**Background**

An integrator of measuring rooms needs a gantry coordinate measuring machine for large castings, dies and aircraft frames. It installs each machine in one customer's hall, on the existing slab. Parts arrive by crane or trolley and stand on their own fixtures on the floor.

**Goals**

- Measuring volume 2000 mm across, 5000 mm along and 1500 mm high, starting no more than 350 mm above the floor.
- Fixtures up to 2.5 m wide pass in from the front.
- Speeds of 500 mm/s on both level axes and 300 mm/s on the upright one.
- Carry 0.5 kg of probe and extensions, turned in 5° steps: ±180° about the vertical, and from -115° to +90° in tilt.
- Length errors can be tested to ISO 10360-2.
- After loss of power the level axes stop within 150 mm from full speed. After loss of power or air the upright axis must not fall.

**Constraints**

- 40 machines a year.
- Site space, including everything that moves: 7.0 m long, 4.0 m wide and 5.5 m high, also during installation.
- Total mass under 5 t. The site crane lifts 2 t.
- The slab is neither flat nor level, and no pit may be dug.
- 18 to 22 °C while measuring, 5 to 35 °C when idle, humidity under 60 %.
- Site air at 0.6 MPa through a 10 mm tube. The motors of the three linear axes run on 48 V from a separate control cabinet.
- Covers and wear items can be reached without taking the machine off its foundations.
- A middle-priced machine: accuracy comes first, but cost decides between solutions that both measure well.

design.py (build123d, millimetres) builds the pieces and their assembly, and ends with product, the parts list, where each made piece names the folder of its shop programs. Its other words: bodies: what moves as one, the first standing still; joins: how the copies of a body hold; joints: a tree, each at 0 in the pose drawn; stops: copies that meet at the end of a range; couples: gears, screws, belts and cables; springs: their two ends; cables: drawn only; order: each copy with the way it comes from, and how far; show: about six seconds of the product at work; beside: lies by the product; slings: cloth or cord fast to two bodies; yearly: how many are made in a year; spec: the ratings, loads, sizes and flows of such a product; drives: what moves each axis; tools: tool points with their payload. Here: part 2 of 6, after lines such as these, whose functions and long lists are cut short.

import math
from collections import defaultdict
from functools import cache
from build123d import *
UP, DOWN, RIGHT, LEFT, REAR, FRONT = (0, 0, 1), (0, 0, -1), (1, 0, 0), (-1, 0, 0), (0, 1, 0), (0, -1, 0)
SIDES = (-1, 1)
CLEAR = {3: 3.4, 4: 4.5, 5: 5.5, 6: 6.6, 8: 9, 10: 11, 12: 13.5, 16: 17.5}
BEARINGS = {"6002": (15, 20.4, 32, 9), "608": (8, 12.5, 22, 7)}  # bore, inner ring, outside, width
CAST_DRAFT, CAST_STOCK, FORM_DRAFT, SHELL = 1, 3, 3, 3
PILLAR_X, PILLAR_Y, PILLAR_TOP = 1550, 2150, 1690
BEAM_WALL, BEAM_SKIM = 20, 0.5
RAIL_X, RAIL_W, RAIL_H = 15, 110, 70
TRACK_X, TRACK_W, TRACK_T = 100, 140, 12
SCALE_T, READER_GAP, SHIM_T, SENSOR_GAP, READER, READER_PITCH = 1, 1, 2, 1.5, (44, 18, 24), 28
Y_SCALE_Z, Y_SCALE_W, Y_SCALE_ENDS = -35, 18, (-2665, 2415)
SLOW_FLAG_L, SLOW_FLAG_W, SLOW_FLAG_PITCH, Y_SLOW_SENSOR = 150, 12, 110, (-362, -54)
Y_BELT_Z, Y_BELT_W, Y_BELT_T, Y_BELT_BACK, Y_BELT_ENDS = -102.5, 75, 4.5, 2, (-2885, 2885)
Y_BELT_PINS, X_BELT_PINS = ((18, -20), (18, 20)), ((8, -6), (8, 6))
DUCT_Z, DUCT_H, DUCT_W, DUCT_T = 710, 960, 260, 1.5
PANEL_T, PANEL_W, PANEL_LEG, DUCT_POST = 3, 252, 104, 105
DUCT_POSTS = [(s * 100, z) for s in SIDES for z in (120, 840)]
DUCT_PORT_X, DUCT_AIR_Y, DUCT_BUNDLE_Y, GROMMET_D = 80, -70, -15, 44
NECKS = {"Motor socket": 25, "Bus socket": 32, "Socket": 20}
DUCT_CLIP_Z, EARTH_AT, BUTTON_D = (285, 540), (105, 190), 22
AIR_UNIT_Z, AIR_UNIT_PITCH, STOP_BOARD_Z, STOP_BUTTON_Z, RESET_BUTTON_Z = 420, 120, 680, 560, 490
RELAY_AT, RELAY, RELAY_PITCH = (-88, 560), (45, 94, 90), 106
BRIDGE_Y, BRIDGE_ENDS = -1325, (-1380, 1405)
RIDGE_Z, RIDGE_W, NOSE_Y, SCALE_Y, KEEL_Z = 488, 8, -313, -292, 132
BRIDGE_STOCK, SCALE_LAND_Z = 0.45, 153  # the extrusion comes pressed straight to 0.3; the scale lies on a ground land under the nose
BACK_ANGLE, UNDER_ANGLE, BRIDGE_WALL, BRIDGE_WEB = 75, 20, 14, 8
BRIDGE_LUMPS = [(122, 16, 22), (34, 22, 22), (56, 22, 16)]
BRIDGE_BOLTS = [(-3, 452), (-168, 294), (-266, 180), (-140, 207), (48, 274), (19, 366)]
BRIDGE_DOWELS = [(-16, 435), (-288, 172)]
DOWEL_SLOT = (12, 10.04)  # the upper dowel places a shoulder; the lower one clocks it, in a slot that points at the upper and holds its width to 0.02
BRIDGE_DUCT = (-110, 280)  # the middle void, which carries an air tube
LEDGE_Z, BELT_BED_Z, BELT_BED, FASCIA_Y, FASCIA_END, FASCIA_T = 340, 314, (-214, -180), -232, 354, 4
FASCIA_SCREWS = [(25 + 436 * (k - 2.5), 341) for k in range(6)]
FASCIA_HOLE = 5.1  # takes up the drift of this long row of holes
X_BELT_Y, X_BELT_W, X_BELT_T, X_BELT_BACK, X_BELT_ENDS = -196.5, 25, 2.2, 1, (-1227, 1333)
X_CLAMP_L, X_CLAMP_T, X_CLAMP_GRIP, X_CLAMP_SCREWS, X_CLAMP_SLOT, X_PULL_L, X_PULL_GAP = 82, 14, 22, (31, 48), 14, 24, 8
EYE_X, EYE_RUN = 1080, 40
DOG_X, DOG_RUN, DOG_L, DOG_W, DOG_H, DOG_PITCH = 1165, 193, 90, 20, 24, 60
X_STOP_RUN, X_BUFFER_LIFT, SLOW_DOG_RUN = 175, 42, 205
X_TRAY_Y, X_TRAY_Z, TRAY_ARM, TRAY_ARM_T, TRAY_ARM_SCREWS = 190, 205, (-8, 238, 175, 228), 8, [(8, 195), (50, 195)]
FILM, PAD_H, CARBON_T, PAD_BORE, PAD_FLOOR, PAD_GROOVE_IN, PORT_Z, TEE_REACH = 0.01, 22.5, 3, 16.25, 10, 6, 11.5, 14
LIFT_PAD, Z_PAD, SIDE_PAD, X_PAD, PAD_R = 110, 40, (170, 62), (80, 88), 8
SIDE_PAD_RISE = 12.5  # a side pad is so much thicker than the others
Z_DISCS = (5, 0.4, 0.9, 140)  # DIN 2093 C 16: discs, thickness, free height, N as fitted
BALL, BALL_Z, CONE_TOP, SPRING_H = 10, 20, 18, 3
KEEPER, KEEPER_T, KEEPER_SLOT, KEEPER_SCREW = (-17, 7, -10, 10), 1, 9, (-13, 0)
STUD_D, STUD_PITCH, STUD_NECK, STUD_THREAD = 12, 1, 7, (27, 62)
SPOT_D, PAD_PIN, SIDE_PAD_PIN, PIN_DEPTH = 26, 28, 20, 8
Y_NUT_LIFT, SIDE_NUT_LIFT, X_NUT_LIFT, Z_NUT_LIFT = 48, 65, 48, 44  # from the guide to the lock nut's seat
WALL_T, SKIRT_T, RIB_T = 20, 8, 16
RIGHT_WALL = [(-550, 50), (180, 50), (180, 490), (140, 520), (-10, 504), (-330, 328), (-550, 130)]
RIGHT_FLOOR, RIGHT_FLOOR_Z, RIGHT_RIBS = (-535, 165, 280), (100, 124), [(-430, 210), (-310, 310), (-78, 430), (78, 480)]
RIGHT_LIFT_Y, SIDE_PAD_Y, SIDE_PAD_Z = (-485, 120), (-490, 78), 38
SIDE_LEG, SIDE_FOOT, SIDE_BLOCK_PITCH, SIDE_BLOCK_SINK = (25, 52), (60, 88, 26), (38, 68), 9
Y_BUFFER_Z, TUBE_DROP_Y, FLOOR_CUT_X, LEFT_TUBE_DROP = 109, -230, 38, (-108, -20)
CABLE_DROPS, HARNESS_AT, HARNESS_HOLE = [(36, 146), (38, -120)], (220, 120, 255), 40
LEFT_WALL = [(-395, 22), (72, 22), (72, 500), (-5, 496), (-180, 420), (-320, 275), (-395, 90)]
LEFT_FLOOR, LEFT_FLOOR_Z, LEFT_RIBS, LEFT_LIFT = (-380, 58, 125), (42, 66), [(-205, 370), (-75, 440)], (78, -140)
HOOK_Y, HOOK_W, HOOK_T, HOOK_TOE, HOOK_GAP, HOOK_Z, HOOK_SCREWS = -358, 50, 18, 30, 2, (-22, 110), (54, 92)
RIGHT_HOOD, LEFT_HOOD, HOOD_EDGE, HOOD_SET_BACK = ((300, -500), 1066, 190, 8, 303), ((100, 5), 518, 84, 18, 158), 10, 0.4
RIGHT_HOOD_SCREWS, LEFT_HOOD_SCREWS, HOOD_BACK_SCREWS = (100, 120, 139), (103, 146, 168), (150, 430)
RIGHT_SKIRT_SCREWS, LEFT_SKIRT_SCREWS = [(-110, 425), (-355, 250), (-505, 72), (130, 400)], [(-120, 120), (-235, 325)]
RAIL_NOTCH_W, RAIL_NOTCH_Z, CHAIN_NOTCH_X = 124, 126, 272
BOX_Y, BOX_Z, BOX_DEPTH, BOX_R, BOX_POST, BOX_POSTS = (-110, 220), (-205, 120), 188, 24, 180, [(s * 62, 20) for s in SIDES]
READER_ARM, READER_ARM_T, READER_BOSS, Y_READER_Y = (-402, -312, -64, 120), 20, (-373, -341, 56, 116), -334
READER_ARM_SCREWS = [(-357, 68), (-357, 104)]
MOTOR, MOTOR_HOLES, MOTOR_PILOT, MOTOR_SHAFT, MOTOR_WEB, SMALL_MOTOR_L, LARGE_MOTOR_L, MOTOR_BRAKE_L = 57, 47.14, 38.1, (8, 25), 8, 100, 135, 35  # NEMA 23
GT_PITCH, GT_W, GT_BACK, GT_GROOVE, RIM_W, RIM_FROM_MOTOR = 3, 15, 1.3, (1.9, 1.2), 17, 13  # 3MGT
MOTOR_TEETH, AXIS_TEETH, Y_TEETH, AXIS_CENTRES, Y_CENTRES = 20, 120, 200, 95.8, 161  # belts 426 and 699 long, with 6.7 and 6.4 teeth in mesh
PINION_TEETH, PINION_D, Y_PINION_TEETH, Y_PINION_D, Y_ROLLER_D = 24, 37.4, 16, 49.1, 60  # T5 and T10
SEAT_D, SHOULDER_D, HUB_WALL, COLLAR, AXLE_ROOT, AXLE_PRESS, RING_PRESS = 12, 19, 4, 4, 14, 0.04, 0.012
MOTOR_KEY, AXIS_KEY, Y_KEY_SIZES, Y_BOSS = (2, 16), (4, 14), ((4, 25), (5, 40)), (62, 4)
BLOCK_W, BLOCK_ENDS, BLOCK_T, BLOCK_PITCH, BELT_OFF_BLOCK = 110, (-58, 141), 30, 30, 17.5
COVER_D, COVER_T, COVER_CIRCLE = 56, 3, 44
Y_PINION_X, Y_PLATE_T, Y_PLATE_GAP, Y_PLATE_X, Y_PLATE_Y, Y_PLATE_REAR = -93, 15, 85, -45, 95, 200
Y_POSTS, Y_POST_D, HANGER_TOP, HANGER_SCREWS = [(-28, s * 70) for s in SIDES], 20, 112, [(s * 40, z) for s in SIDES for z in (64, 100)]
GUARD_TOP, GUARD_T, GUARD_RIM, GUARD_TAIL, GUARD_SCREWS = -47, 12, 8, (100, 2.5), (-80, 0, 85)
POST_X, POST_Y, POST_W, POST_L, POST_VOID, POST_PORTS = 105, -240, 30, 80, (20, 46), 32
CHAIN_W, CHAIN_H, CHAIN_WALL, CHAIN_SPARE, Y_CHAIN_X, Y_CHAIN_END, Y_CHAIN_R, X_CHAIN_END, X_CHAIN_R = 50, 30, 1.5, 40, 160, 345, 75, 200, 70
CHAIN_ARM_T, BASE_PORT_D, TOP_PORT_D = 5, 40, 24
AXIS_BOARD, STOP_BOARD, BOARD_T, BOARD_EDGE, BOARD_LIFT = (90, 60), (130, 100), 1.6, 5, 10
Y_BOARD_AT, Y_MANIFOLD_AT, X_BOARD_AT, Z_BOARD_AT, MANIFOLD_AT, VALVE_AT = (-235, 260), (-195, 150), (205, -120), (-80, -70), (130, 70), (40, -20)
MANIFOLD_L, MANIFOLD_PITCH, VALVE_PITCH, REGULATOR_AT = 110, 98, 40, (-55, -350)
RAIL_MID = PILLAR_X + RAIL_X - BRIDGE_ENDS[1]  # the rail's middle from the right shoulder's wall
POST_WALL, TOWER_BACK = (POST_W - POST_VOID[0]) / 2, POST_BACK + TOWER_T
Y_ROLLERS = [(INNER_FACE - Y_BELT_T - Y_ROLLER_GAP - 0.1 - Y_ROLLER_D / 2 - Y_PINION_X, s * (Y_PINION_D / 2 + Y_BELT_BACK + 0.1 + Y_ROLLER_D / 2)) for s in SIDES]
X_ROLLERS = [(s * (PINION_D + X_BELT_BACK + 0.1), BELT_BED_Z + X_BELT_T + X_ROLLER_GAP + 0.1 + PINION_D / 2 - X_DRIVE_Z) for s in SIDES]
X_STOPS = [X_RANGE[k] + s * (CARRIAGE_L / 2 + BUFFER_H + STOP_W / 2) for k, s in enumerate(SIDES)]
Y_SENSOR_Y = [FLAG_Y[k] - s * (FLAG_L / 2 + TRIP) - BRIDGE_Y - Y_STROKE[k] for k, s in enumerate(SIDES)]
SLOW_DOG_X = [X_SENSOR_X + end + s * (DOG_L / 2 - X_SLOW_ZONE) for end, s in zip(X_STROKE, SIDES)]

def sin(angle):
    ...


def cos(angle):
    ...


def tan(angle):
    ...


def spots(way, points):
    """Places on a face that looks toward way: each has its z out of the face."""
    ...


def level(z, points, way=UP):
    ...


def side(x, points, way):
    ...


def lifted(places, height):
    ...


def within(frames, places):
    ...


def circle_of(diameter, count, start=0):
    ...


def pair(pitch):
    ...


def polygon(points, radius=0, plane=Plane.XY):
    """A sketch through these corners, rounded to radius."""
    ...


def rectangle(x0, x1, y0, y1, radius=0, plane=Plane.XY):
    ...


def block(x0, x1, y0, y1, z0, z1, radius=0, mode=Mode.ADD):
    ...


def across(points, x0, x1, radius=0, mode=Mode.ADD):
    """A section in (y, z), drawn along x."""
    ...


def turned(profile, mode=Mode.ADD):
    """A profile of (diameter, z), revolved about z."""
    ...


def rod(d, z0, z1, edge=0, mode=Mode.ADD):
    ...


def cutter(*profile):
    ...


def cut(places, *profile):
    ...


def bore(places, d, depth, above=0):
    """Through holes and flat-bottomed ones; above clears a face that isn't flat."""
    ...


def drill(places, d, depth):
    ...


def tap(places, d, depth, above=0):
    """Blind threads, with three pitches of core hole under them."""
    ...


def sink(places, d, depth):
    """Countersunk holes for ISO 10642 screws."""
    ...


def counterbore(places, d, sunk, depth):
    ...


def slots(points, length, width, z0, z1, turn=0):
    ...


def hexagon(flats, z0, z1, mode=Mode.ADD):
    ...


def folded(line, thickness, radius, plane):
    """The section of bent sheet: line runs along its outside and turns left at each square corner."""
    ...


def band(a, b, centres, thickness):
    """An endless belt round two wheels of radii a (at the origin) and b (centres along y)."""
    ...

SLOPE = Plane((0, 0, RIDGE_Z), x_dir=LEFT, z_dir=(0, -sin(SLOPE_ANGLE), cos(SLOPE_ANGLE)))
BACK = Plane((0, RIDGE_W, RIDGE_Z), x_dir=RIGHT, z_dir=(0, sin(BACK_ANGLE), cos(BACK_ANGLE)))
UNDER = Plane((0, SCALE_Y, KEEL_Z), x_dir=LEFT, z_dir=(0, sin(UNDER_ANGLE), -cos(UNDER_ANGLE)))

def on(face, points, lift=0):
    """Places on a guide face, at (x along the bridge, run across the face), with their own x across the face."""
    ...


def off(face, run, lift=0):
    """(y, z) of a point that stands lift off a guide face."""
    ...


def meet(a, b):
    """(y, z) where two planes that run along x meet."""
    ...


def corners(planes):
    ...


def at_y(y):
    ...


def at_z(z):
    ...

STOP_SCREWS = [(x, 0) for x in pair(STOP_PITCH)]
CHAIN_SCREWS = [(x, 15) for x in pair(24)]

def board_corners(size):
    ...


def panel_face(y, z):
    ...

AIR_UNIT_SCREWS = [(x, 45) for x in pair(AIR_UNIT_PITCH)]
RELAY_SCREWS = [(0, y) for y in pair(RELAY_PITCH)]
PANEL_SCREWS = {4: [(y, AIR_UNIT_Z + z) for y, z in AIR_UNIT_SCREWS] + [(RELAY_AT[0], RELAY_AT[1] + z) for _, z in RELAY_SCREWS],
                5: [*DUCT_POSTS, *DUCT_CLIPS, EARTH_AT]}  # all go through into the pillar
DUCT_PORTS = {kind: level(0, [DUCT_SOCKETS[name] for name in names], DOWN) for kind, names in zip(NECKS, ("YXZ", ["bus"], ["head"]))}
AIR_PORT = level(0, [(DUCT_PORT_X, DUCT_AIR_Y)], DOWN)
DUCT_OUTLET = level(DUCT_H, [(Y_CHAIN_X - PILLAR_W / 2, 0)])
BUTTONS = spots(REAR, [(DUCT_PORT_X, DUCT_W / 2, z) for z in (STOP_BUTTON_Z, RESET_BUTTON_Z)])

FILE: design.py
@cache
def make_duct_panel():
    with BuildPart() as panel:
        extrude(folded([(PANEL_LEG, DUCT_H), (0, DUCT_H), (0, 0), (PANEL_LEG, 0)], PANEL_T, PANEL_T, Plane.XZ), PANEL_W / 2, both=True)
        for d, points in PANEL_SCREWS.items():
            bore(side(PANEL_T, points, RIGHT), CLEAR[d], PANEL_T)
        bore(within(panel_face(0, STOP_BOARD_Z), level(0, board_corners(STOP_BOARD))), 4.2, PANEL_T)
        for kind, ports in DUCT_PORTS.items():
            bore(ports, NECKS[kind] + 0.5, PANEL_T)
        bore(AIR_PORT, 20.5, PANEL_T)
        bore(DUCT_OUTLET, GROMMET_D, PANEL_T)
    return panel.part


@cache
def make_duct_cover():
    outside = PANEL_T + DUCT_POST + DUCT_T
    with BuildPart() as cover:
        extrude(folded([(0.5, -DUCT_W / 2), (outside, -DUCT_W / 2), (outside, DUCT_W / 2), (0.5, DUCT_W / 2)], DUCT_T, 2, Plane.XY), DUCT_H, dir=UP)
        bore(side(outside, DUCT_POSTS, RIGHT), CLEAR[5], DUCT_T)
        bore(BUTTONS, BUTTON_D + 0.3, DUCT_T)
    return cover.part


@cache
def make_air_unit():
    """Shut-off valve, non-return valve, reservoir, two filters, and regulator with gauge and pressure switch, on one bracket."""
    with BuildPart() as unit:
        block(-84, 84, -20, 55, 0, 2, 3)
        block(-80, 80, -20, 20, 2, 52, 3)
        with Locations(*spots(FRONT, [(x, -20, 28) for x in (-20, 20)])):
            add(cutter((36, 90), (36, 0), (0, 0)))
        with Locations(*spots(FRONT, [(-70, -20, 31)])):
            add(cutter((44, 280), (56, 274), (56, 16), (20, 8), (20, 0), (0, 0)))
        with Locations(*spots(REAR, [(x, 20, 33) for x in (-60, 60)])):
            add(cutter((28, 16), (28, 0), (0, 0)))
        with Locations((-60, 0, 52)):
            add(cutter((38, 20), (38, 0), (0, 0)))
        bore(level(2, AIR_UNIT_SCREWS), CLEAR[4], 2)
    return unit.part


@cache
def make_socket(neck):
    """Its contacts lie in a threaded neck, and a key clocks the plug."""
    mouth = neck - 3
    with BuildPart() as socket:
        turned([(0, -16), (neck, -16), (neck, 0), (neck + 10, 0), (neck + 10, 4), (neck + 2, 4), (neck + 2, 18), (mouth, 18), (mouth, 4), (0, 4)])
        block(mouth / 2 - 1.5, mouth / 2 + 0.5, -1, 1, 4, 18)
    return socket.part


@cache
def make_safety_relay():
    width, height, depth = RELAY
    with BuildPart() as relay:
        block(-8, 8, *pair(RELAY_PITCH + 12), 0, 2, 3)
        block(*pair(width), *pair(height), 0, depth - 30, 2)
        block(*pair(width), *pair(height - 40), 0, depth, 2)
        bore(level(2, RELAY_SCREWS), CLEAR[4], 2)
    return relay.part


@cache
def make_air_inlet():
    """A bulkhead union with an M20 x 1.5 neck."""
    with BuildPart() as inlet:
        turned([(10.2, -16), (20, -16), (20, 0), (27, 0), (27, 4), (22, 4), (22, 14), (10.2, 14)])
    return inlet.part


@cache
def make_stop_button():
    with BuildPart() as button:
        turned([(0, -42), (18, -42), (18, -16), (BUTTON_D, -16), (BUTTON_D, 0), (29, 0), (29, 10), (20, 10), (20, 18), (40, 18), (40, 25), (30, 31), (0, 32)])
    return button.part


@cache
def make_reset_button():
    with BuildPart() as button:
        turned([(0, -42), (18, -42), (18, -16), (BUTTON_D, -16), (BUTTON_D, 0), (29, 0), (29, 9), (23, 9), (23, 7), (0, 7)])
    return button.part


@cache
def make_grommet(d, wall):
    with BuildPart() as grommet:
        turned([(d - 4, -wall - 2), (d + 2, -wall - 2), (d + 2, -wall), (d, -wall), (d, 0), (d + 6, 0), (d + 6, 2), (d - 4, 2)])
    return grommet.part


@cache
def make_clip(reach, hole, stud):
    """Stand-off clip for cables that run along y, reach above z = 0; it screws in by its M5 stud."""
    with BuildPart() as clip:
        rod(5, -stud, 0)
        hexagon(9, 0, reach)
        with Locations((0, 0, reach)):
            Cylinder(hole / 2 + 2, 12, rotation=(90, 0, 0))
            Cylinder(hole / 2, 12, rotation=(90, 0, 0), mode=Mode.SUBTRACT)
    return clip.part


@cache
def make_earth_lug():
    with BuildPart() as lug:
        rod(10, 0, 1)
        block(-2.5, 2.5, -12, 0, 0, 1)
        with Locations((0, -13, 2.5)):
            Cylinder(2.5, 8, rotation=(90, 0, 0))
        bore(level(1, [(0, 0)]), 5.3, 1)
    return lug.part


@cache
def bare_board(size):
    with BuildPart() as board:
        block(-size[0] / 2, size[0] / 2, -size[1] / 2, size[1] / 2, 0, BOARD_T)
        bore(level(BOARD_T, board_corners(size)), 3.2, BOARD_T)
    return board.part


def make_stop_board():
    return bare_board(STOP_BOARD)


def make_axis_board():
    return bare_board(AXIS_BOARD)


# ================================================================ air pads; z from the guide
def pad_holes(reach, back):
    """The seat's bore and the keeper's thread in the back; air enters at the rim, reach from the middle, and goes down to the groove behind the carbon."""
    cut(level(back, [(0, 0)]), (PAD_BORE + 1, 0), (PAD_BORE, -0.5), (PAD_BORE, PAD_FLOOR - PAD_H), (0, PAD_FLOOR - PAD_H))
    tap(level(back, [KEEPER_SCREW]), 3, 6)
    bore(level(CARBON_T, [(reach - PAD_GROOVE_IN, 0)], DOWN), 2, PORT_Z - CARBON_T)
    tap(side(reach, [(0, PORT_Z)], RIGHT), 5, 5.5)


@cache
def air_pad(d):
    groove = d / 2 - PAD_GROOVE_IN
    with BuildPart() as pad:
        turned([(0, CARBON_T), (d, CARBON_T), (d, PAD_H - 1), (d - 2, PAD_H), (0, PAD_H)])
        turned([(2 * groove - 3, CARBON_T), (2 * groove + 3, CARBON_T), (2 * groove + 3, CARBON_T + 1), (2 * groove - 3, CARBON_T + 1)], Mode.SUBTRACT)
        pad_holes(d / 2, PAD_H)
    return pad.part


@cache
def oblong_pad(size, back, pins):
    """A loose pin in its back keeps it from turning on its ball."""
    with BuildPart() as pad:
        block(*pair(size[0]), *pair(size[1]), CARBON_T, back, PAD_R)
        with BuildSketch(at_z(CARBON_T)) as groove:
            for grow, mode in ((2, Mode.ADD), (-2, Mode.SUBTRACT)):
                RectangleRounded(*[length + 2 * (grow - PAD_GROOVE_IN) for length in size], 5 + grow, mode=mode)
        extrude(groove.sketch, 1, mode=Mode.SUBTRACT)
        pad_holes(size[0] / 2, back)
        drill(level(back, pins), 5, PIN_DEPTH)
    return pad.part


def make_lift_pad():
    return air_pad(LIFT_PAD)


def make_side_pad():
    """Long, to take the bridge's yaw on the rail's low flank; it goes on either way up."""
    return oblong_pad(SIDE_PAD, PAD_H + SIDE_PAD_RISE, ((0, -SIDE_PAD_PIN), (0, SIDE_PAD_PIN)))


def make_x_pad():
    return oblong_pad(X_PAD, PAD_H, ((-PAD_PIN, 0),))


def make_z_pad():
    return air_pad(Z_PAD)


@cache
def make_ball_keeper():
    """A fork behind the ball, 0.3 clear of it: the pad stays on its stud, and is free to tilt."""
    with BuildPart() as keeper:
        block(*KEEPER, 0, KEEPER_T, 3)
        slots([(KEEPER[1], 0)], 2 * KEEPER[1] + KEEPER_SLOT, KEEPER_SLOT, 0, KEEPER_T)
        bore(level(KEEPER_T, [KEEPER_SCREW]), CLEAR[3], KEEPER_T)
    return keeper.part


@cache
def make_carbon(d):
    with BuildPart() as carbon:
        rod(d, FILM, CARBON_T)
    return carbon.part


@cache
def make_oblong_carbon(size):
    with BuildPart() as carbon:
        block(*pair(size[0]), *pair(size[1]), FILM, CARBON_T, PAD_R)
    return carbon.part


SEAT_MOUTH = 2 * (CONE_TOP - BALL_Z + BALL / 2 / sin(45))


@cache
def ball_seat(bottom, stock=0):
    """Hardened; stock is left in its cone for the grinder."""
    mouth = SEAT_MOUTH - 2 * stock
    with BuildPart() as seat:
        rod(PAD_BORE - 0.25, bottom, CONE_TOP, 0.4)
        cut(level(CONE_TOP, [(0, 0)]), (mouth, 0), (3.5, (3.5 - mouth) / 2), (3.5, bottom - CONE_TOP), (0, bottom - CONE_TOP))
    return seat.part


def make_rigid_seat():
    return ball_seat(PAD_FLOOR)


def make_sprung_seat():
    return ball_seat(PAD_FLOOR + SPRING_H)


@cache
def make_disc_springs():
    """Discs in series, as fitted: they touch at the bore and at the rim in turn."""
    count, thickness, _, _ = Z_DISCS
    rise, rim, hole = SPRING_H / count, [], []
    for k in range(count):
        low, high = (rim, 16), (hole, 8.2)
        (low, a), (high, b) = (high, low) if k % 2 else (low, high)
        low += [(a, k * rise)] * (k == 0) + [(a, k * rise + thickness)] + [(b + (a - b) / 8, (k + 1) * rise)] * (k + 1 < count)
        high += [(b, (k + 1) * rise - thickness), (b, (k + 1) * rise)]
    with BuildPart() as stack:
        turned(rim + hole[::-1])
    return stack.part


@cache
def make_ball_stud(stock=0):
    """Its ball is hardened; stock is left on it for the grinder."""
    start, end = STUD_THREAD
    with BuildPart() as stud:
        turned([(0, BALL_Z), (STUD_NECK, BALL_Z), (STUD_NECK, start - 2), (STUD_D, start + 0.5), (STUD_D, end - 0.7), (STUD_D - 1.4, end), (0, end)])
        with Locations((0, 0, BALL_Z)):
            Sphere(BALL / 2 + stock)
        block(-STUD_D, STUD_D, -0.8, 0.8, end - 3, end, mode=Mode.SUBTRACT)
    return stud.part


@cache
def make_tee():
    """Push-in tee for 4 mm tube, its M5 stem toward -z and the tube along y."""
    with BuildPart() as tee:
        turned([(0, -3.5), (5, -3.5), (5, 0), (8.6, 0), (8.6, TEE_REACH), (0, TEE_REACH)])
        with Locations((0, 0, TEE_REACH)):
            Cylinder(4.5, 26, rotation=(90, 0, 0))
            Cylinder(2.1, 26, rotation=(90, 0, 0), mode=Mode.SUBTRACT)
        rod(2, -3.5, TEE_REACH, mode=Mode.SUBTRACT)
    return tee.part


@cache
def make_push_fitting():
    with BuildPart() as fitting:
        turned([(2, -3.5), (5, -3.5), (5, 0), (8.6, 0), (8.6, 14), (4.2, 14), (4.2, 2), (2, 2)])
    return fitting.part


MANIFOLD_SCREWS = [(x, 0) for x in pair(MANIFOLD_PITCH)]
MANIFOLD_PORTS = [(12 * (k - 3), 0) for k in range(7)]


@cache
def make_manifold():
    """An 8 mm port at each end, and seven 4 mm outlets on each side."""
    with BuildPart() as manifold:
        block(-MANIFOLD_L / 2, MANIFOLD_L / 2, -7, 7, 0, 5, 3)
        block(-43, 43, -12, 12, 0, 22, 2)
        bore(level(5, MANIFOLD_SCREWS), CLEAR[4], 5)
        bore(spots(REAR, [(x, 12, 14) for x, _ in MANIFOLD_PORTS]), 4.2, 24)
        bore(spots(RIGHT, [(43, 0, 14)]), 8.2, 86)
    return manifold.part


# ================================================================ bridge beam
def bridge_outline(guides=0, others=0):
    """The beam's section, grown on its guide faces and on the others."""
    nose = Plane((0, NOSE_Y, RIDGE_Z + NOSE_Y), z_dir=SLOPE.y_dir).offset(others)
    return corners([at_z(RIDGE_Z + others), SLOPE.offset(guides), nose, at_y(SCALE_Y - BRIDGE_STOCK - others), UNDER.offset(guides), BACK.offset(guides)])


def cell(nodes, reaches):
    """A void between three nodes of the section: a triangle, less half a web all round, with its corners left solid."""
    a, b, c = points = [Vector(node) for node in nodes]
    sides = [(b - c).length, (c - a).length, (a - b).length]
    centre = (a * sides[0] + b * sides[1] + c * sides[2]) / sum(sides)
    radius = (b - a).cross(c - a).length / sum(sides)
    points = [centre + (point - centre) * (1 - BRIDGE_WEB / 2 / radius) for point in points]
    return [tuple(point + (points[(k + step) % 3] - point).normalized() * reach)[:2] for k, (point, reach) in enumerate(zip(points, reaches)) for step in (-1, 1)]


# Three corner voids round a middle one; the lumps at their corners take the end bolts.
NODES = corners([face.offset(BRIDGE_WEB / 2 - BRIDGE_WALL) for face in (SLOPE, UNDER, BACK)])
MID_NODES = [tuple((Vector(a) + Vector(b)) / 2)[:2] for a, b in zip(NODES, [*NODES[1:], NODES[0]])]
BRIDGE_VOIDS = [cell((NODES[k], MID_NODES[k], MID_NODES[k - 1]), reaches) for k, reaches in enumerate(BRIDGE_LUMPS)] + [cell(MID_NODES, (24, 22, 32))]
FASCIA_FIXINGS = on(SLOPE, FASCIA_SCREWS)
DOGS = [place * Rot(0, 0, 90) for place in on(SLOPE, [(s * DOG_X, DOG_RUN) for s in SIDES])]
EYES = on(SLOPE, [(s * EYE_X, EYE_RUN) for s in SIDES])
DOG_SCREWS = [(x, 0) for x in pair(DOG_PITCH)]
X_STOP_PLACES = on(BACK, [(x, X_STOP_RUN) for x in X_STOPS])
SLOW_DOGS = [place * Rot(0, 0, 90) for place in on(BACK, [(x, SLOW_DOG_RUN) for x in SLOW_DOG_X])]
BRIDGE_THERMOMETER = on(BACK, [(1330, 110)])


@cache
def make_bridge_beam():
    with BuildPart() as beam:
        across(bridge_outline(), *BRIDGE_ENDS)
        block(*BRIDGE_ENDS, NOSE_Y, SCALE_Y, 0, SCALE_LAND_Z, mode=Mode.SUBTRACT)
        for void in BRIDGE_VOIDS:
            across(void, *BRIDGE_ENDS, mode=Mode.SUBTRACT)
        for x, way in zip(BRIDGE_ENDS, (LEFT, RIGHT)):
            tap(side(x, BRIDGE_BOLTS, way), 12, 32)
            drill(side(x, BRIDGE_DOWELS, way), 10, 24)
        tap(FASCIA_FIXINGS + within(DOGS + SLOW_DOGS, level(0, DOG_SCREWS)), 4, 8.5)
        in_webs, in_walls = [[place for place in within(X_STOP_PLACES, level(0, STOP_SCREWS)) if s * (place.position.Z - X_STOP_PLACES[0].position.Z) > 0] for s in SIDES]
        tap(in_webs, 8, 17)
        bore(in_walls, 8, BRIDGE_WALL + 6)
        tap(BRIDGE_THERMOMETER, 6, 10)
        tap(EYES, 8, 16)
    return beam.part


SKIRT_ENDS = (BRIDGE_ENDS[0] + SKIRT_T, BRIDGE_ENDS[1] - SKIRT_T)
SHELF_SECTION = [meet(SLOPE, at_z(LEDGE_Z)), (-168, LEDGE_Z), (BELT_BED[1], 328), (BELT_BED[1], BELT_BED_Z), (BELT_BED[0], BELT_BED_Z), (FASCIA_Y, BELT_BED_Z + FASCIA_Y - BELT_BED[0]),
                 meet(at_y(FASCIA_Y), SLOPE.offset(FASCIA_T)), off(SLOPE, FASCIA_END, FASCIA_T), off(SLOPE, FASCIA_END)]
SHELF_VOID = [(-226, 272), (-226, 293), (-216, 303), (-205, 293)]
X_CLAMPS = [Plane((X_BELT_ENDS[k] - s * X_CLAMP_GRIP, X_BELT_Y, BELT_BED_Z), x_dir=(s, 0, 0), z_dir=UP).location for k, s in enumerate(SIDES)]
X_CLAMP_FIXINGS = [(x, 0) for x in X_CLAMP_SCREWS]
X_PULL = X_CLAMPS[0] * Pos(X_CLAMP_L + X_PULL_GAP, 0, 0)
X_PULL_SCREWS = [(X_PULL_L / 2, y) for y in pair(14)]


@cache
def make_belt_shelf():
    with BuildPart() as shelf:
        across(SHELF_SECTION, SKIRT_ENDS[0] + 1, SKIRT_ENDS[1] - 1)
        across(SHELF_VOID, *SKIRT_ENDS, mode=Mode.SUBTRACT)
        bore(lifted(FASCIA_FIXINGS, FASCIA_T), FASCIA_HOLE, FASCIA_T)
        tap(within(X_CLAMPS, level(0, X_CLAMP_FIXINGS)) + within(X_PULL, level(0, X_PULL_SCREWS)), 4, 8)
    return shelf.part


@cache
def make_x_belt_clamp():
    with BuildPart() as clamp:
        block(0, X_CLAMP_L, -X_BELT_W / 2, X_BELT_W / 2, 0, X_CLAMP_T, 2)
        block(0, X_CLAMP_GRIP + 1, -X_BELT_W, X_BELT_W, 0, X_BELT_T - 0.4, mode=Mode.SUBTRACT)
        slots(X_CLAMP_FIXINGS, X_CLAMP_SLOT, CLEAR[4], 0, X_CLAMP_T)
        bore(level(X_CLAMP_T, X_BELT_PINS), 4, X_CLAMP_T)
        tap(side(X_CLAMP_L, [(0, X_CLAMP_T / 2)], RIGHT), 4, 18)
    return clamp.part


@cache
def make_x_tension_block():
    with BuildPart() as pull:
        block(0, X_PULL_L, -X_BELT_W / 2, X_BELT_W / 2, 0, X_CLAMP_T, 2)
        bore(level(X_CLAMP_T, X_PULL_SCREWS), CLEAR[4], X_CLAMP_T)
        bore(side(X_PULL_L, [(0, X_CLAMP_T / 2)], RIGHT), CLEAR[4], X_PULL_L)
    return pull.part


@cache
def make_limit_dog():
    with BuildPart() as dog:
        block(-DOG_L / 2, DOG_L / 2, -DOG_W / 2, DOG_W / 2, 0, DOG_H)
        counterbore(level(DOG_H, DOG_SCREWS), 4, 5, DOG_H)
    return dog.part


# The extrusion of the tower's posts and the bridge's chain tray: its outline and its void.
POST_SECTION = [[(a * w / 2, b * h / 2) for a, b in ((-1, -1), (1, -1), (1, 1), (-1, 1))] for w, h in ((POST_W, POST_L), POST_VOID)]
POST_PORT_POINTS = [(0, s * POST_PORTS) for s in SIDES]
X_TRAY_L = SKIRT_ENDS[1] - SKIRT_ENDS[0] - 2 * TRAY_ARM_T


@cache
def make_x_chain_tray():
    with BuildPart() as tray:
        extrude(polygon(POST_SECTION[0]) - polygon(POST_SECTION[1]), X_TRAY_L)
        tap(level(X_TRAY_L, POST_PORT_POINTS) + level(0, POST_PORT_POINTS, DOWN), 8, 20)
        bore(side(-POST_W / 2, [(x, X_CHAIN_END + y - SKIRT_ENDS[0] - TRAY_ARM_T) for x, y in CHAIN_SCREWS], LEFT), 5, POST_WALL)
    return tray.part


TRAY_PORTS = [(X_TRAY_Y + y, X_TRAY_Z) for _, y in POST_PORT_POINTS]


@cache
def tray_arm(s):
    with BuildPart() as arm:
        block(*TRAY_ARM, 0, TRAY_ARM_T, 6)
        bore(level(TRAY_ARM_T, TRAY_ARM_SCREWS), CLEAR[8], TRAY_ARM_T)
        sink(level(TRAY_ARM_T, TRAY_PORTS) if s > 0 else level(0, TRAY_PORTS, DOWN), 8, TRAY_ARM_T)
    return arm.part


def make_left_tray_arm():
    return tray_arm(-1)


def make_right_tray_arm():
    return tray_arm(1)


# ================================================================ shoulders; x from the beam's end
def shoulder_casting(s, outline, floor, heights, ribs, stock):
    """A shoulder as cast: a wall, with a floor and ribs that stand on it toward s; stock is left under the floor and at its ends."""
    (y0, y1, reach), (z0, z1) = floor, heights
    lean = (reach - WALL_T) * tan(CAST_DRAFT)
    root, tip = Plane.YZ.offset(s * WALL_T), Plane.YZ.offset(s * reach)
    y0, y1, z0 = y0 - stock, y1 + stock, z0 - stock
    with BuildPart() as casting:
        loft([rectangle(y0, y1, z0, z1, 0, root), rectangle(y0 + lean, y1 - lean, z0 + lean, z1 - lean, 0, tip)])
        for y, top in ribs:
            loft([rectangle(y - RIB_T / 2, y + RIB_T / 2, z1 - 10, top, 0, root), rectangle(y - RIB_T / 2 + lean, y + RIB_T / 2 - lean, z1 - 10, z1 + 12, 0, tip)])
        fillet([edge for edge in casting.edges() if abs(edge.center().Z - z1 + lean / 2) < 0.01 and y0 + 10 < edge.center().Y < y1 - 10], 5)
        extrude(polygon(outline, 8, Plane.YZ.offset(-s * CAST_STOCK)), WALL_T + CAST_STOCK, dir=(s, 0, 0), taper=CAST_DRAFT)
        wall = casting.faces().filter_by(Axis.X).filter_by(lambda face: abs(face.center().X - s * WALL_T) < 0.01)[0]
        fillet(wall.inner_wires()[0].edges(), 4)
    return casting.part


@cache
def right_shoulder_casting():
    return shoulder_casting(1, RIGHT_WALL, RIGHT_FLOOR, RIGHT_FLOOR_Z, RIGHT_RIBS, 7)


@cache
def left_shoulder_casting():
    return shoulder_casting(-1, LEFT_WALL, LEFT_FLOOR, LEFT_FLOOR_Z, LEFT_RIBS, 0)


def pad_places(points, way, tee):
    """Pads on a guide that looks toward way, each with its tee toward tee."""
    return [Plane(point, x_dir=tee, z_dir=way).location for point in points]


RIGHT_LIFT_PADS = [pad for y, inward in zip(RIGHT_LIFT_Y, (REAR, FRONT)) for pad in pad_places([(RAIL_MID, y, RAIL_H)], UP, inward)]
LEFT_LIFT_PAD = pad_places([(-LEFT_LIFT[0], LEFT_LIFT[1], TRACK_T)], UP, REAR)
INNER_PADS, OUTER_PADS = [[pad for y, inward in zip(SIDE_PAD_Y, (REAR, FRONT)) for pad in pad_places([(RAIL_MID + s * RAIL_W / 2, y, SIDE_PAD_Z)], (s, 0, 0), inward)] for s in SIDES]
SIDE_BLOCKS = [Plane((RAIL_MID + s * (RAIL_W / 2 + SIDE_NUT_LIFT), y, RIGHT_FLOOR_Z[0]), x_dir=(s, 0, 0), z_dir=UP).location for s in SIDES for y in SIDE_PAD_Y]
SIDE_BLOCK_SCREWS = level(0, [(x - SIDE_FOOT[0] / 2, y) for x in pair(SIDE_BLOCK_PITCH[0]) for y in pair(SIDE_BLOCK_PITCH[1])], DOWN)
SIDE_STUD, SIDE_PIN = [side(0, [(0, SIDE_PAD_Z - RIGHT_FLOOR_Z[0] - drop)], RIGHT) for drop in (0, SIDE_PAD_PIN)]
Y_BUFFERS = [place for y, way in zip(RIGHT_FLOOR, (FRONT, REAR)) for place in spots(way, [(RAIL_MID, y, Y_BUFFER_Z)])]
TUBE_DROPS = [(RAIL_MID + x, TUBE_DROP_Y) for x in (*pair(RAIL_W + 2 * PORT_Z), -35)]
Y_BOARD = Plane((WALL_T, *Y_BOARD_AT), x_dir=REAR, z_dir=RIGHT).location
Y_MANIFOLD = Plane((WALL_T, *Y_MANIFOLD_AT), x_dir=REAR, z_dir=RIGHT).location
Y_CHAIN_ARM_SCREWS = spots(REAR, [(x, RIGHT_FLOOR[1], Y_BUFFER_Z) for x in (222, 240)])
SPOT = 1.5  # depth of spot faces
DOWEL_LINE = (Vector(BRIDGE_DOWELS[0]) - Vector(BRIDGE_DOWELS[1])).normalized()
DOWEL_SLOT_ENDS = [tuple(Vector(BRIDGE_DOWELS[1]) + DOWEL_LINE * run)[:2] for run in pair(DOWEL_SLOT[0] - DOWEL_SLOT[1])]


def beam_seat(s):
    """The face that the bridge beam bolts to, and its holes."""
    block(*sorted((0, -s * 20)), -700, 300, 0, 600, mode=Mode.SUBTRACT)
    bore(side(0, BRIDGE_BOLTS, (-s, 0, 0)), CLEAR[12], WALL_T)
    bore(side(s * WALL_T, BRIDGE_BOLTS, (s, 0, 0)), 20, SPOT, 4)
    bore(side(0, BRIDGE_DOWELS[:1], (-s, 0, 0)), 10, WALL_T)
    with BuildSketch(Plane.YZ) as slot:
        SlotCenterPoint(BRIDGE_DOWELS[1], DOWEL_SLOT_ENDS[1], DOWEL_SLOT[1])
    extrude(slot.sketch, WALL_T, dir=(s, 0, 0), mode=Mode.SUBTRACT)
    bore(side(0, [BRIDGE_DUCT], (-s, 0, 0)), 12, WALL_T + 4)
    bore(side(0, TRAY_ARM_SCREWS, (-s, 0, 0)), 8, WALL_T)


def stud_seats(pads, lift, wall=24):
    """A thread for each pad's stud, and a spot face for its lock nut."""
    bore(lifted(pads, lift), STUD_D, wall)
    bore(lifted(pads, lift), SPOT_D, 0.001, 8)

@cache
def make_right_shoulder():
    y0, y1, reach = RIGHT_FLOOR
    with BuildPart() as shoulder:
        add(right_shoulder_casting())
        beam_seat(1)
        block(FLOOR_CUT_X, reach + 5, y0 - 20, y1 + 20, 60, RIGHT_FLOOR_Z[0], mode=Mode.SUBTRACT)
        for y, out in ((y0, -24), (y1, 24)):
            block(FLOOR_CUT_X, reach + 25, *sorted((y, y + out)), 60, RIGHT_FLOOR_Z[1] + 5, 10.5, Mode.SUBTRACT)
        stud_seats(RIGHT_LIFT_PADS, Y_NUT_LIFT)
        bore(within(SIDE_BLOCKS, SIDE_BLOCK_SCREWS), 8, 30)
        bore(level(RIGHT_FLOOR_Z[1] + 1, TUBE_DROPS + CABLE_DROPS), 16, 40)
        tap(Y_BUFFERS, 6, 12)
        tap(Y_CHAIN_ARM_SCREWS, 5, 9)
        tap(side(0, HANGER_SCREWS, LEFT), 8, 13.5)
        bore(side(0, READER_ARM_SCREWS[:1], LEFT) + side(0, RIGHT_SKIRT_SCREWS, LEFT), 6, WALL_T)
        tap(side(0, READER_ARM_SCREWS[1:], LEFT), 6, 16)
        bore(side(0, [HARNESS_AT[1:]], LEFT), HARNESS_HOLE, WALL_T + 4)
        tap(within(Y_BOARD, level(0, board_corners(AXIS_BOARD))), 3, 8)
        tap(within(Y_MANIFOLD, level(0, MANIFOLD_SCREWS)), 4, 9)
    return shoulder.part


@cache
def make_left_shoulder():
    with BuildPart() as shoulder:
        add(left_shoulder_casting())
        beam_seat(-1)
        stud_seats(LEFT_LIFT_PAD, Y_NUT_LIFT)
        bore(level(LEFT_FLOOR_Z[1], [LEFT_TUBE_DROP]), 10, 30, 2)
        bore(side(0, LEFT_SKIRT_SCREWS + [(HOOK_Y, HOOK_SCREWS[1])], RIGHT), 6, WALL_T)
        tap(side(0, [(HOOK_Y, HOOK_SCREWS[0])], RIGHT), 6, 16)
    return shoulder.part


@cache
def make_side_pad_block():
    """x from its lock nut's seat. Its foot reaches over the pad, and two rows of screws keep it flat on the floor."""
    with BuildPart() as holder:
        block(-SIDE_FOOT[0], 0, *pair(SIDE_FOOT[1]), -SIDE_FOOT[2], 0, 3)
        block(-SIDE_LEG[0], 0, *pair(SIDE_LEG[1]), SIDE_PIN[0].position.Z - 8, 0, 3)
        bore(SIDE_STUD, STUD_D, SIDE_LEG[0])
        bore(SIDE_PIN, 4, SIDE_LEG[0])
        counterbore(lifted(SIDE_BLOCK_SCREWS, SIDE_FOOT[2]), 8, SIDE_BLOCK_SINK, SIDE_FOOT[2])
    return holder.part


@cache
def make_lift_hook():
    """Reaches under the track's lip."""
    z0, z1 = HOOK_Z
    with BuildPart() as hook:
        block(0, HOOK_T, -HOOK_W / 2, HOOK_W / 2, z0, z1)
        block(-HOOK_TOE, 0, -HOOK_W / 2, HOOK_W / 2, z0, -HOOK_GAP)
        counterbore(side(HOOK_T, [(0, z) for z in HOOK_SCREWS], RIGHT), 6, 6, HOOK_T)
    return hook.part


@cache
def make_reader_arm():
    """Its boss reaches through the skirt and bears on the casting."""
    with BuildPart() as arm:
        block(*READER_ARM, 0, READER_ARM_T, 6)
        block(*READER_BOSS, 0, READER_ARM_T + SKIRT_T, 6)
        block(*[Y_READER_Y + y for y in pair(READER[0])], *[Y_SCALE_Z + z for z in pair(READER[1])], 0, READER_ARM_T + BEAM_SKIM, 2)
        counterbore(level(0, READER_ARM_SCREWS, DOWN), 6, 6, READER_ARM_T + SKIRT_T)
        counterbore(level(0, [(Y_READER_Y + y, Y_SCALE_Z) for y in pair(READER_PITCH)], DOWN), 3, 5, READER_ARM_T + BEAM_SKIM)
        bore(level(READER_ARM_T, [(Y_SENSOR_Y[0], Y_SCALE_Z), Y_SLOW_SENSOR]), 8, READER_ARM_T)
    return arm.part


@cache
def make_y_chain_arm():
    """From the right shoulder's floor down to the chain's moving end."""
    x = PILLAR_X + Y_CHAIN_X - BRIDGE_ENDS[1]
    y, z = RIGHT_FLOOR[1], CHAIN_H
    with BuildPart() as arm:
        extrude(folded([(y, RIGHT_FLOOR_Z[1] - 4), (y, z), (Y_CHAIN_END, z)], CHAIN_ARM_T, CHAIN_ARM_T, Plane.YZ.offset(212)), x + CHAIN_W / 2 - 212, dir=RIGHT)
        block(CHAIN_NOTCH_X - 4, x + CHAIN_W, y - 20, y + 40, 0, 200, 5, Mode.SUBTRACT)  # passes the hood
        block(x - 17, x + CHAIN_W, y, Y_CHAIN_END - 32, 0, 200, 5, Mode.SUBTRACT)  # passes the cables
        block(200, RAIL_MID + RAIL_W / 2 + 3, y - 20, Y_CHAIN_END, 0, RAIL_H + 4, mode=Mode.SUBTRACT)  # passes the rail
        block(200, x - 50, y + 95, Y_CHAIN_END + 20, 0, 200, 5, Mode.SUBTRACT)  # passes the beam's rear cap
        bore(lifted(Y_CHAIN_ARM_SCREWS, CHAIN_ARM_T), CLEAR[5], CHAIN_ARM_T)
        bore(level(z + CHAIN_ARM_T, [(x + dx, Y_CHAIN_END - dy) for dx, dy in CHAIN_SCREWS]), 5, CHAIN_ARM_T)
    return arm.part


# ================================================================ shoulder hoods; x from the open rim
@cache
def hood_form(hood, s, inset):
    """A shoulder hood's outside, or its inside if inset; it runs on past the rim and the bottom, where it is trimmed."""
    (y, z), radius, back, bottom, depth = hood
    height, past = depth - inset, 6
    lean = [x * tan(FORM_DRAFT) - inset / cos(FORM_DRAFT) for x in (past, -height)]
    with BuildPart() as form:
        with Locations(Plane((-s * past, y, z), x_dir=DOWN, z_dir=(s, 0, 0))):
            Cone(radius + lean[0], radius + lean[1], height + past, align=(Align.CENTER, Align.CENTER, Align.MIN))
        for way in (REAR, DOWN):
            wall = Plane((0, back, bottom - 32), z_dir=Vector(way) + (s * tan(FORM_DRAFT), 0, 0))
            split(bisect_by=wall.offset(-inset), keep=Keep.BOTTOM)
        fillet([edge for edge in form.edges() if s * edge.center().X > 0], HOOD_EDGE - inset)
    return form.part


def hood_screws(hood, s, angles):
    """On the hood's skin, over the middle of the skirt's edge."""
    (y, z), radius, back, _, _ = hood
    x, lean = SKIRT_T / 2, SKIRT_T / 2 * tan(FORM_DRAFT)
    tip = s * sin(FORM_DRAFT)
    arc = [Plane((s * x, y + (radius - lean) * cos(a), z + (radius - lean) * sin(a)), z_dir=(tip, cos(FORM_DRAFT) * cos(a), cos(FORM_DRAFT) * sin(a))).location for a in angles]
    return arc + spots((tip, cos(FORM_DRAFT), 0), [(s * x, back - lean, height) for height in HOOD_BACK_SCREWS])


RIGHT_HOOD_FIXINGS, LEFT_HOOD_FIXINGS = hood_screws(RIGHT_HOOD, 1, RIGHT_HOOD_SCREWS), hood_screws(LEFT_HOOD, -1, LEFT_HOOD_SCREWS)
RAIL_NOTCH_X = [SKIRT_T + RAIL_MID + x for x in pair(RAIL_NOTCH_W)]
HARNESS_NOTCH = ([SKIRT_T + HARNESS_AT[0] + x for x in pair(HARNESS_HOLE)], HARNESS_AT[2] + HARNESS_HOLE / 2)  # open below, so that the hood lifts off the cables
HOOD_NOTCHES = [((-640, -552), [(RAIL_NOTCH_X, RAIL_NOTCH_Z)]), ((168, 192), [((RAIL_NOTCH_X[0], SKIRT_T + CHAIN_NOTCH_X), RAIL_NOTCH_Z), HARNESS_NOTCH])]


def hood_shell(hood, s):
    add(hood_form(hood, s, 0))
    add(hood_form(hood, s, SHELL), mode=Mode.SUBTRACT)
    block(*sorted((s * HOOD_SET_BACK, s * 400)), -800, 300, hood[3], 700, mode=Mode.INTERSECT)


@cache
def make_right_hood():
    with BuildPart() as hood:
        hood_shell(RIGHT_HOOD, 1)
        for (y0, y1), notches in HOOD_NOTCHES:
            for (x0, x1), top in notches:
                extrude(rectangle(x0, x1, -40, top, 12, Plane.XZ.offset(-y0)), y1 - y0, dir=REAR, mode=Mode.SUBTRACT)
        bore(RIGHT_HOOD_FIXINGS, CLEAR[4], SHELL + 1, 1)
    return hood.part


@cache
def make_left_hood():
    with BuildPart() as hood:
        hood_shell(LEFT_HOOD, -1)
        bore(LEFT_HOOD_FIXINGS, CLEAR[4], SHELL + 1, 1)
    return hood.part


def skirt_plane(s):
    """A skirt is cut flat, with (y, z) of the bridge as its (x, y)."""
    return Plane.YZ.offset(min(0, s * SKIRT_T))


def skirt(hood, s, fixings, holes):
    """The flat panel that closes a hood round the bridge beam."""
    (y, z), radius, back, bottom, _ = hood
    inset = SHELL / cos(FORM_DRAFT) + SKIRT_T * tan(FORM_DRAFT) + 0.05
    with BuildSketch() as outline:
        with Locations((y, z)):
            Circle(radius - inset)
        add(rectangle(y - radius, back - inset, bottom, z + radius), mode=Mode.INTERSECT)
        fillet(outline.vertices().sort_by(Axis.Y)[-1], HOOD_EDGE)
    extrude(outline.sketch, SKIRT_T)
    extrude(polygon(bridge_outline(1, 1)), SKIRT_T, mode=Mode.SUBTRACT)
    bore(level(SKIRT_T, TRAY_ARM_SCREWS), CLEAR[8], SKIRT_T)
    bore(level(SKIRT_T, holes), CLEAR[6], SKIRT_T)
    tap(within(skirt_plane(s).location.inverse(), lifted(fixings, -inset + SKIRT_T / 2 * tan(FORM_DRAFT))), 4, 11, 1)


@cache
def make_right_skirt():
    with BuildPart() as panel:
        skirt(RIGHT_HOOD, 1, RIGHT_HOOD_FIXINGS, RIGHT_SKIRT_SCREWS)
        block(*[edge + s for edge, s in zip(READER_BOSS, 2 * SIDES)], 0, SKIRT_T, 5, Mode.SUBTRACT)
        block(-Y_PLATE_Y - 1, Y_PLATE_Y + 1, 0, HANGER_TOP + 1, 0, SKIRT_T, mode=Mode.SUBTRACT)
        bore(level(SKIRT_T, [(y, SIDE_PAD_Z) for y in SIDE_PAD_Y]), 10, SKIRT_T)  # for the studs' screwdriver
        bore(level(SKIRT_T, [HARNESS_AT[1:]]), HARNESS_HOLE, SKIRT_T)
    return panel.part


@cache
def make_left_skirt():
    with BuildPart() as panel:
        skirt(LEFT_HOOD, -1, LEFT_HOOD_FIXINGS, LEFT_SKIRT_SCREWS + [(HOOK_Y, z) for z in HOOK_SCREWS])
    return panel.part


@cache
def box_form(inset):
    """The drive box, from its rim at x = 0 toward -x."""
    ends = [(6, 6 * tan(FORM_DRAFT) - inset), (inset - BOX_DEPTH, (inset - BOX_DEPTH) * tan(FORM_DRAFT) - inset)]
    with BuildPart() as form:
        loft([rectangle(BOX_Y[0] - k, BOX_Y[1] + k, BOX_Z[0] - k, BOX_Z[1] + k, 0, Plane.YZ.offset(x)) for x, k in ends])
        fillet([edge for edge in form.edges() if -BOX_DEPTH * 0.8 < edge.center().X < 0], BOX_R - inset)
        fillet(form.faces().sort_by(Axis.X)[0].edges(), HOOD_EDGE - inset)
    return form.part


@cache
def make_drive_box():
    with BuildPart() as box:
        add(box_form(0))
        add(box_form(SHELL), mode=Mode.SUBTRACT)
        split(bisect_by=Plane.YZ, keep=Keep.BOTTOM)
        bore(side(-BOX_DEPTH, BOX_POSTS, LEFT), CLEAR[6], SHELL)
    return box.part


# ================================================================ drives
def gt_outside(teeth):
    return round(teeth * GT_PITCH / math.pi - 0.76, 2)


def gt_grooves(teeth, z0, z1):
    """Round-bottomed grooves."""
    width, depth = GT_GROOVE
    with BuildSketch(Plane.XY.offset(z0)) as grooves:
        with PolarLocations(gt_outside(teeth) / 2, teeth):
            SlotOverall(2 * depth, width)
    extrude(grooves.sketch, z1 - z0, mode=Mode.SUBTRACT)


def keyed_bore(d, key, z0, z1):
    rod(d, z0, z1, mode=Mode.SUBTRACT)
    block(0, d / 2 + 0.45 * key, -key / 2, key / 2, z0, z1, mode=Mode.SUBTRACT)


@cache
def wheel(teeth, hub, lightening):
    """The large pulley of a reduction, from its hub's face at z = 0."""
    outside, end = gt_outside(teeth), hub + RIM_W
    with BuildPart() as pulley:
        turned([(0, 0), (SEAT_D + 2 * HUB_WALL, 0), (SEAT_D + 2 * HUB_WALL, hub), (outside, hub), (outside, end), (0, end)])
        keyed_bore(SEAT_D, 4, 0, end)
        gt_grooves(teeth, hub, end)
        bore(level(end, circle_of(0.56 * outside, 6, 30)), lightening, RIM_W)
    return pulley.part


AXIS_HUB = RIM_FROM_MOTOR - MOTOR_WEB
Y_HUB = AXIS_HUB + Y_PLATE_T - BEARINGS["6002"][3]


def make_axis_pulley():
    return wheel(AXIS_TEETH, AXIS_HUB, 22)


@cache
def make_y_pulley():
    """It is held by its boss while its teeth are cut."""
    with BuildPart() as pulley:
        add(wheel(Y_TEETH, Y_HUB, 40))
        turned([(SEAT_D + 2 * HUB_WALL, Y_HUB - Y_BOSS[1]), (Y_BOSS[0], Y_HUB - Y_BOSS[1]), (Y_BOSS[0], Y_HUB), (SEAT_D + 2 * HUB_WALL, Y_HUB)])
    return pulley.part


MOTOR_HUB_Z, MOTOR_KEY_Z = 4, 15
PULLEY_SET_SCREW = side(-9, [(0, MOTOR_HUB_Z + 4)], LEFT)


@cache
def make_motor_pulley():
    """z from the motor's face."""
    z0, z1 = RIM_FROM_MOTOR, RIM_FROM_MOTOR + RIM_W
    with BuildPart() as pulley:
        rod(gt_outside(MOTOR_TEETH), z0, z1)
        gt_grooves(MOTOR_TEETH, z0, z1)
        turned([(0, MOTOR_HUB_Z), (18, MOTOR_HUB_Z), (18, z0 - 1.5), (23, z0 - 1.5), (23, z0), (0, z0)])
        rod(23, z1, z1 + 1.5)
        keyed_bore(MOTOR_SHAFT[0] + 0.02, MOTOR_KEY[0], 0, z1 + 2)
        bore(PULLEY_SET_SCREW, 3, 6)
    return pulley.part


MOTOR_SCREWS = [(a, b) for a in pair(MOTOR_HOLES) for b in pair(MOTOR_HOLES)]


@cache
def make_motor(length, brake=0):
    """Servo motor with its encoder and plug, and its brake behind them; its face on z = 0, its shaft toward +z."""
    with BuildPart() as motor:
        block(-MOTOR / 2, MOTOR / 2, -MOTOR / 2, MOTOR / 2, 20 - length, 0, 5)
        rod(MOTOR - 6, -length - brake, 20 - length, 2)
        rod(MOTOR_PILOT, 0, 1.6)
        block(-9, 9, MOTOR / 2 - 6, MOTOR / 2 + 14, 2 - length, 20 - length, 2)
        rod(MOTOR_SHAFT[0] + 0.06, -30, 2, mode=Mode.SUBTRACT)
        bore(level(0, MOTOR_SCREWS), 4, 8)
    return motor.part


@cache
def make_motor_shaft():
    d, length = MOTOR_SHAFT
    with BuildPart() as shaft:
        rod(d, -29.9, length, 0.4)
        key_seat(d, MOTOR_KEY_Z, *MOTOR_KEY)
    return shaft.part


@cache
def make_belt(a, b, centres, thickness, width):
    with BuildPart() as belt:
        extrude(band(a / 2, b / 2, centres, thickness), width / 2, both=True)
    return belt.part


@cache
def make_belt_loop(pinion, roller, reach, aside, thickness, width):
    """The stretch of an axis belt that two rollers, reach along -y and aside along x, lift round the pinion."""
    inner, outer, small = pinion / 2 + 0.02, pinion / 2 + thickness, roller / 2 + 0.02
    with BuildPart() as loop:
        with BuildSketch() as half:
            with BuildLine():
                RadiusArc((0, outer), (outer, 0), outer)
                Line((outer, 0), (aside - small, -reach))
                RadiusArc((aside - small, -reach), (aside, -reach - small), -small)
                Line((aside, -reach - small), (aside, -reach - aside + inner))
                RadiusArc((aside, -reach - aside + inner), (inner, -reach), aside - inner)
                Line((inner, -reach), (inner, 0))
                RadiusArc((inner, 0), (0, inner), -inner)
                Line((0, inner), (0, outer))
            make_face()
            mirror(about=Plane.YZ)
        extrude(half.sketch, width / 2, both=True)
    return loop.part


@cache
def make_pinion(outside, teeth, pitch, width, hole, key, hub):
    """Flanged T-profile pinion, about the middle of its teeth, with its hub toward +z."""
    half, flange, depth = width / 2 + 0.2, 2.3, pitch / 4
    with BuildPart() as pinion:
        rod(outside, -half, half)
        with BuildSketch() as grooves:
            with PolarLocations(outside / 2, teeth):
                Polygon((-depth, -0.18 * pitch), (0.5, -0.33 * pitch), (0.5, 0.33 * pitch), (-depth, 0.18 * pitch), align=None)
        extrude(grooves.sketch, half, both=True, mode=Mode.SUBTRACT)
        for z in (-half - flange, half):
            rod(outside + 2 * depth + 2, z, z + flange)
        rod(hole + 2 * HUB_WALL, half, hub)
        keyed_bore(hole, key, -half - flange, hub)
    return pinion.part


def key_seat(d, z, key, length):
    with BuildSketch(Plane.YZ.offset(d / 2 - 0.62 * key)) as seat:
        with Locations((0, z)):
            SlotOverall(length, key, rotation=90)
    extrude(seat.sketch, key, mode=Mode.SUBTRACT)


def key_place(d, key, z):
    return Plane((d / 2 - 0.62 * key, 0, z), x_dir=UP, z_dir=RIGHT).location


# The X and Z drives: z from the block's face on the pinion's side, y toward the motor.
BEARING_W = BEARINGS["6002"][3]
AXIS_BEARINGS = (2, BLOCK_T - BEARING_W)
PINION_END, PULLEY_END = -BELT_OFF_BLOCK - X_BELT_W / 2 - 2.5, BLOCK_T + AXIS_HUB + RIM_W
AXIS_KEYS = (-BELT_OFF_BLOCK + 2, BLOCK_T + 10)


@cache
def make_drive_shaft():
    seat, z0, z1, a, b = SEAT_D - 0.02, PINION_END + 0.5, PULLEY_END - 0.5, *AXIS_BEARINGS
    with BuildPart() as shaft:
        turned([(0, z0), (seat - 1, z0), (seat, z0 + 0.5), (seat, a + 0.5), (14, a + 0.5), (15.01, a + 1), (15.01, a + BEARING_W), (SHOULDER_D, a + BEARING_W), (SHOULDER_D, b),
                (15.01, b), (15.01, BLOCK_T - 1), (14, BLOCK_T - 0.5), (seat, BLOCK_T - 0.5), (seat, z1 - 0.5), (seat - 1, z1), (0, z1)])
        for z in AXIS_KEYS:
            key_seat(SEAT_D, z, *AXIS_KEY)
        tap(level(z0, [(0, 0)], DOWN) + level(z1, [(0, 0)]), 5, 10.5)
    return shaft.part


# The Y drive's shaft: z from the lower plate's top face.
Y_PULLEY_END, Y_PINION_END = -BEARING_W - Y_HUB - RIM_W, Y_PLATE_GAP / 2 + Y_BELT_W / 2 + 2.5
Y_KEYS = (-BEARING_W - 13.5, Y_PLATE_GAP / 2)


@cache
def make_y_shaft():
    seat, z0, z1 = SEAT_D - 0.02, Y_PULLEY_END + 0.5, Y_PLATE_GAP + BEARING_W
    with BuildPart() as shaft:
        turned([(0, z0), (seat - 1, z0), (seat, z0 + 0.5), (seat, 0.5 - BEARING_W), (14, 0.5 - BEARING_W), (14.98, 1 - BEARING_W), (14.98, Y_PINION_END), (SHOULDER_D, Y_PINION_END),
                (SHOULDER_D, Y_PLATE_GAP), (15.01, Y_PLATE_GAP), (15.01, z1 - 0.5), (14, z1), (0, z1)])
        for d, z, size in zip((SEAT_D, 15), Y_KEYS, Y_KEY_SIZES):
            key_seat(d, z, *size)
        tap(level(z0, [(0, 0)], DOWN), 5, 10.5)
    return shaft.part


@cache
def roller(d, length):
    seat, width = BEARINGS["608"][2] - RING_PRESS, ROLLER_BEARING_W
    with BuildPart() as body:
        turned([(seat + 0.8, 0), (d - 1, 0), (d, 0.5), (d, length - 0.5), (d - 1, length), (seat + 0.8, length), (seat, length - 0.4), (seat, length - width),
                (18.5, length - width), (18.5, width), (seat, width), (seat, 0.4)])
    return body.part


ROLLER_L, Y_ROLLER_L, ROLLER_BEARING_W = X_BELT_W + 2, Y_BELT_W + 2, BEARINGS["608"][3]


def make_roller():
    return roller(PINION_D, ROLLER_L)


def make_y_roller():
    return roller(Y_ROLLER_D, Y_ROLLER_L)


@cache
def axle(length, tail):
    """Pressed in below z = 0; an E-clip keeps the roller on."""
    clip, end = COLLAR + length + 0.05, COLLAR + length + tail
    with BuildPart() as pin:
        turned([(0, -AXLE_ROOT), (7, -AXLE_ROOT), (8 + AXLE_PRESS, 1 - AXLE_ROOT), (8 + AXLE_PRESS, 0), (12, 0), (12, COLLAR), (7.99, COLLAR), (7.99, clip), (6, clip), (6, clip + 0.75), (7.99, clip + 0.75),
                (7.99, end - 0.5), (7, end), (0, end)])
    return pin.part


def make_roller_axle():
    return axle(ROLLER_L, 2.5)


def make_y_roller_axle():
    return axle(Y_ROLLER_L, COLLAR + 9)


def motor_seat(y, face, top):
    """A pocket for the motor's flange, and slots in which it slides to tension its belt; the web lies between face and top."""
    way = 1 if face > top else -1
    block(-MOTOR / 2 - 2, MOTOR / 2 + 2, y - MOTOR / 2 - 4, y + MOTOR / 2 + 4, *sorted((face, face + way * 40)), 6, Mode.SUBTRACT)
    slots([(0, y)], MOTOR_PILOT + 4.2, MOTOR_PILOT + 0.2, *sorted((face, top)), 90)
    slots([(a, y + b) for a, b in MOTOR_SCREWS], 8.5, CLEAR[4], *sorted((face, top)), 90)


COVER_SCREWS = circle_of(COVER_CIRCLE, 3, 90)
BLOCK_FEET = [spots(way, [(x, y, BLOCK_T / 2) for x in pair(BLOCK_PITCH)]) for y, way in zip(BLOCK_ENDS, (FRONT, REAR))]


@cache
def make_drive_block():
    with BuildPart() as body:
        block(-BLOCK_W / 2, BLOCK_W / 2, *BLOCK_ENDS, 0, BLOCK_T, 5)
        cut(level(BLOCK_T, [(0, 0)]), (32, 0), (32, AXIS_BEARINGS[0] - BLOCK_T), (28, AXIS_BEARINGS[0] - BLOCK_T), (28, -BLOCK_T), (0, -BLOCK_T))
        motor_seat(AXIS_CENTRES, BLOCK_T - MOTOR_WEB, BLOCK_T)
        tap(level(BLOCK_T, COVER_SCREWS), 3, 7)
        bore(level(BLOCK_T, X_ROLLERS), 8, BLOCK_T)
        tap(BLOCK_FEET[0], 8, 17)
        tap(BLOCK_FEET[1], 6, 8.5)
    return body.part


@cache
def make_bearing_cover():
    with BuildPart() as cover:
        turned([(28, 0), (COVER_D, 0), (COVER_D, COVER_T), (28, COVER_T)])
        sink(level(COVER_T, COVER_SCREWS), 3, COVER_T)
    return cover.part


def y_bearing_seat(place, d=32):
    cut(place, (d, 0), (d, -BEARING_W), (28, -BEARING_W), (28, -Y_PLATE_T), (0, -Y_PLATE_T))


GUARD_FIXINGS = side(-Y_PINION_X, [(y, -Y_PLATE_T / 2) for y in GUARD_SCREWS], RIGHT)


@cache
def make_y_drive_plate():
    with BuildPart() as plate:
        block(Y_PLATE_X, -Y_PINION_X, -Y_PLATE_Y, Y_PLATE_REAR, -Y_PLATE_T, 0, 8)
        y_bearing_seat(level(0, [(0, 0)]))
        motor_seat(Y_CENTRES, MOTOR_WEB - Y_PLATE_T, -Y_PLATE_T)
        bore(level(0, Y_ROLLERS), 8, Y_PLATE_T)
        counterbore(level(-Y_PLATE_T, Y_POSTS, DOWN), 6, 6, Y_PLATE_T)
        tap(GUARD_FIXINGS, 4, 10)
    return plate.part
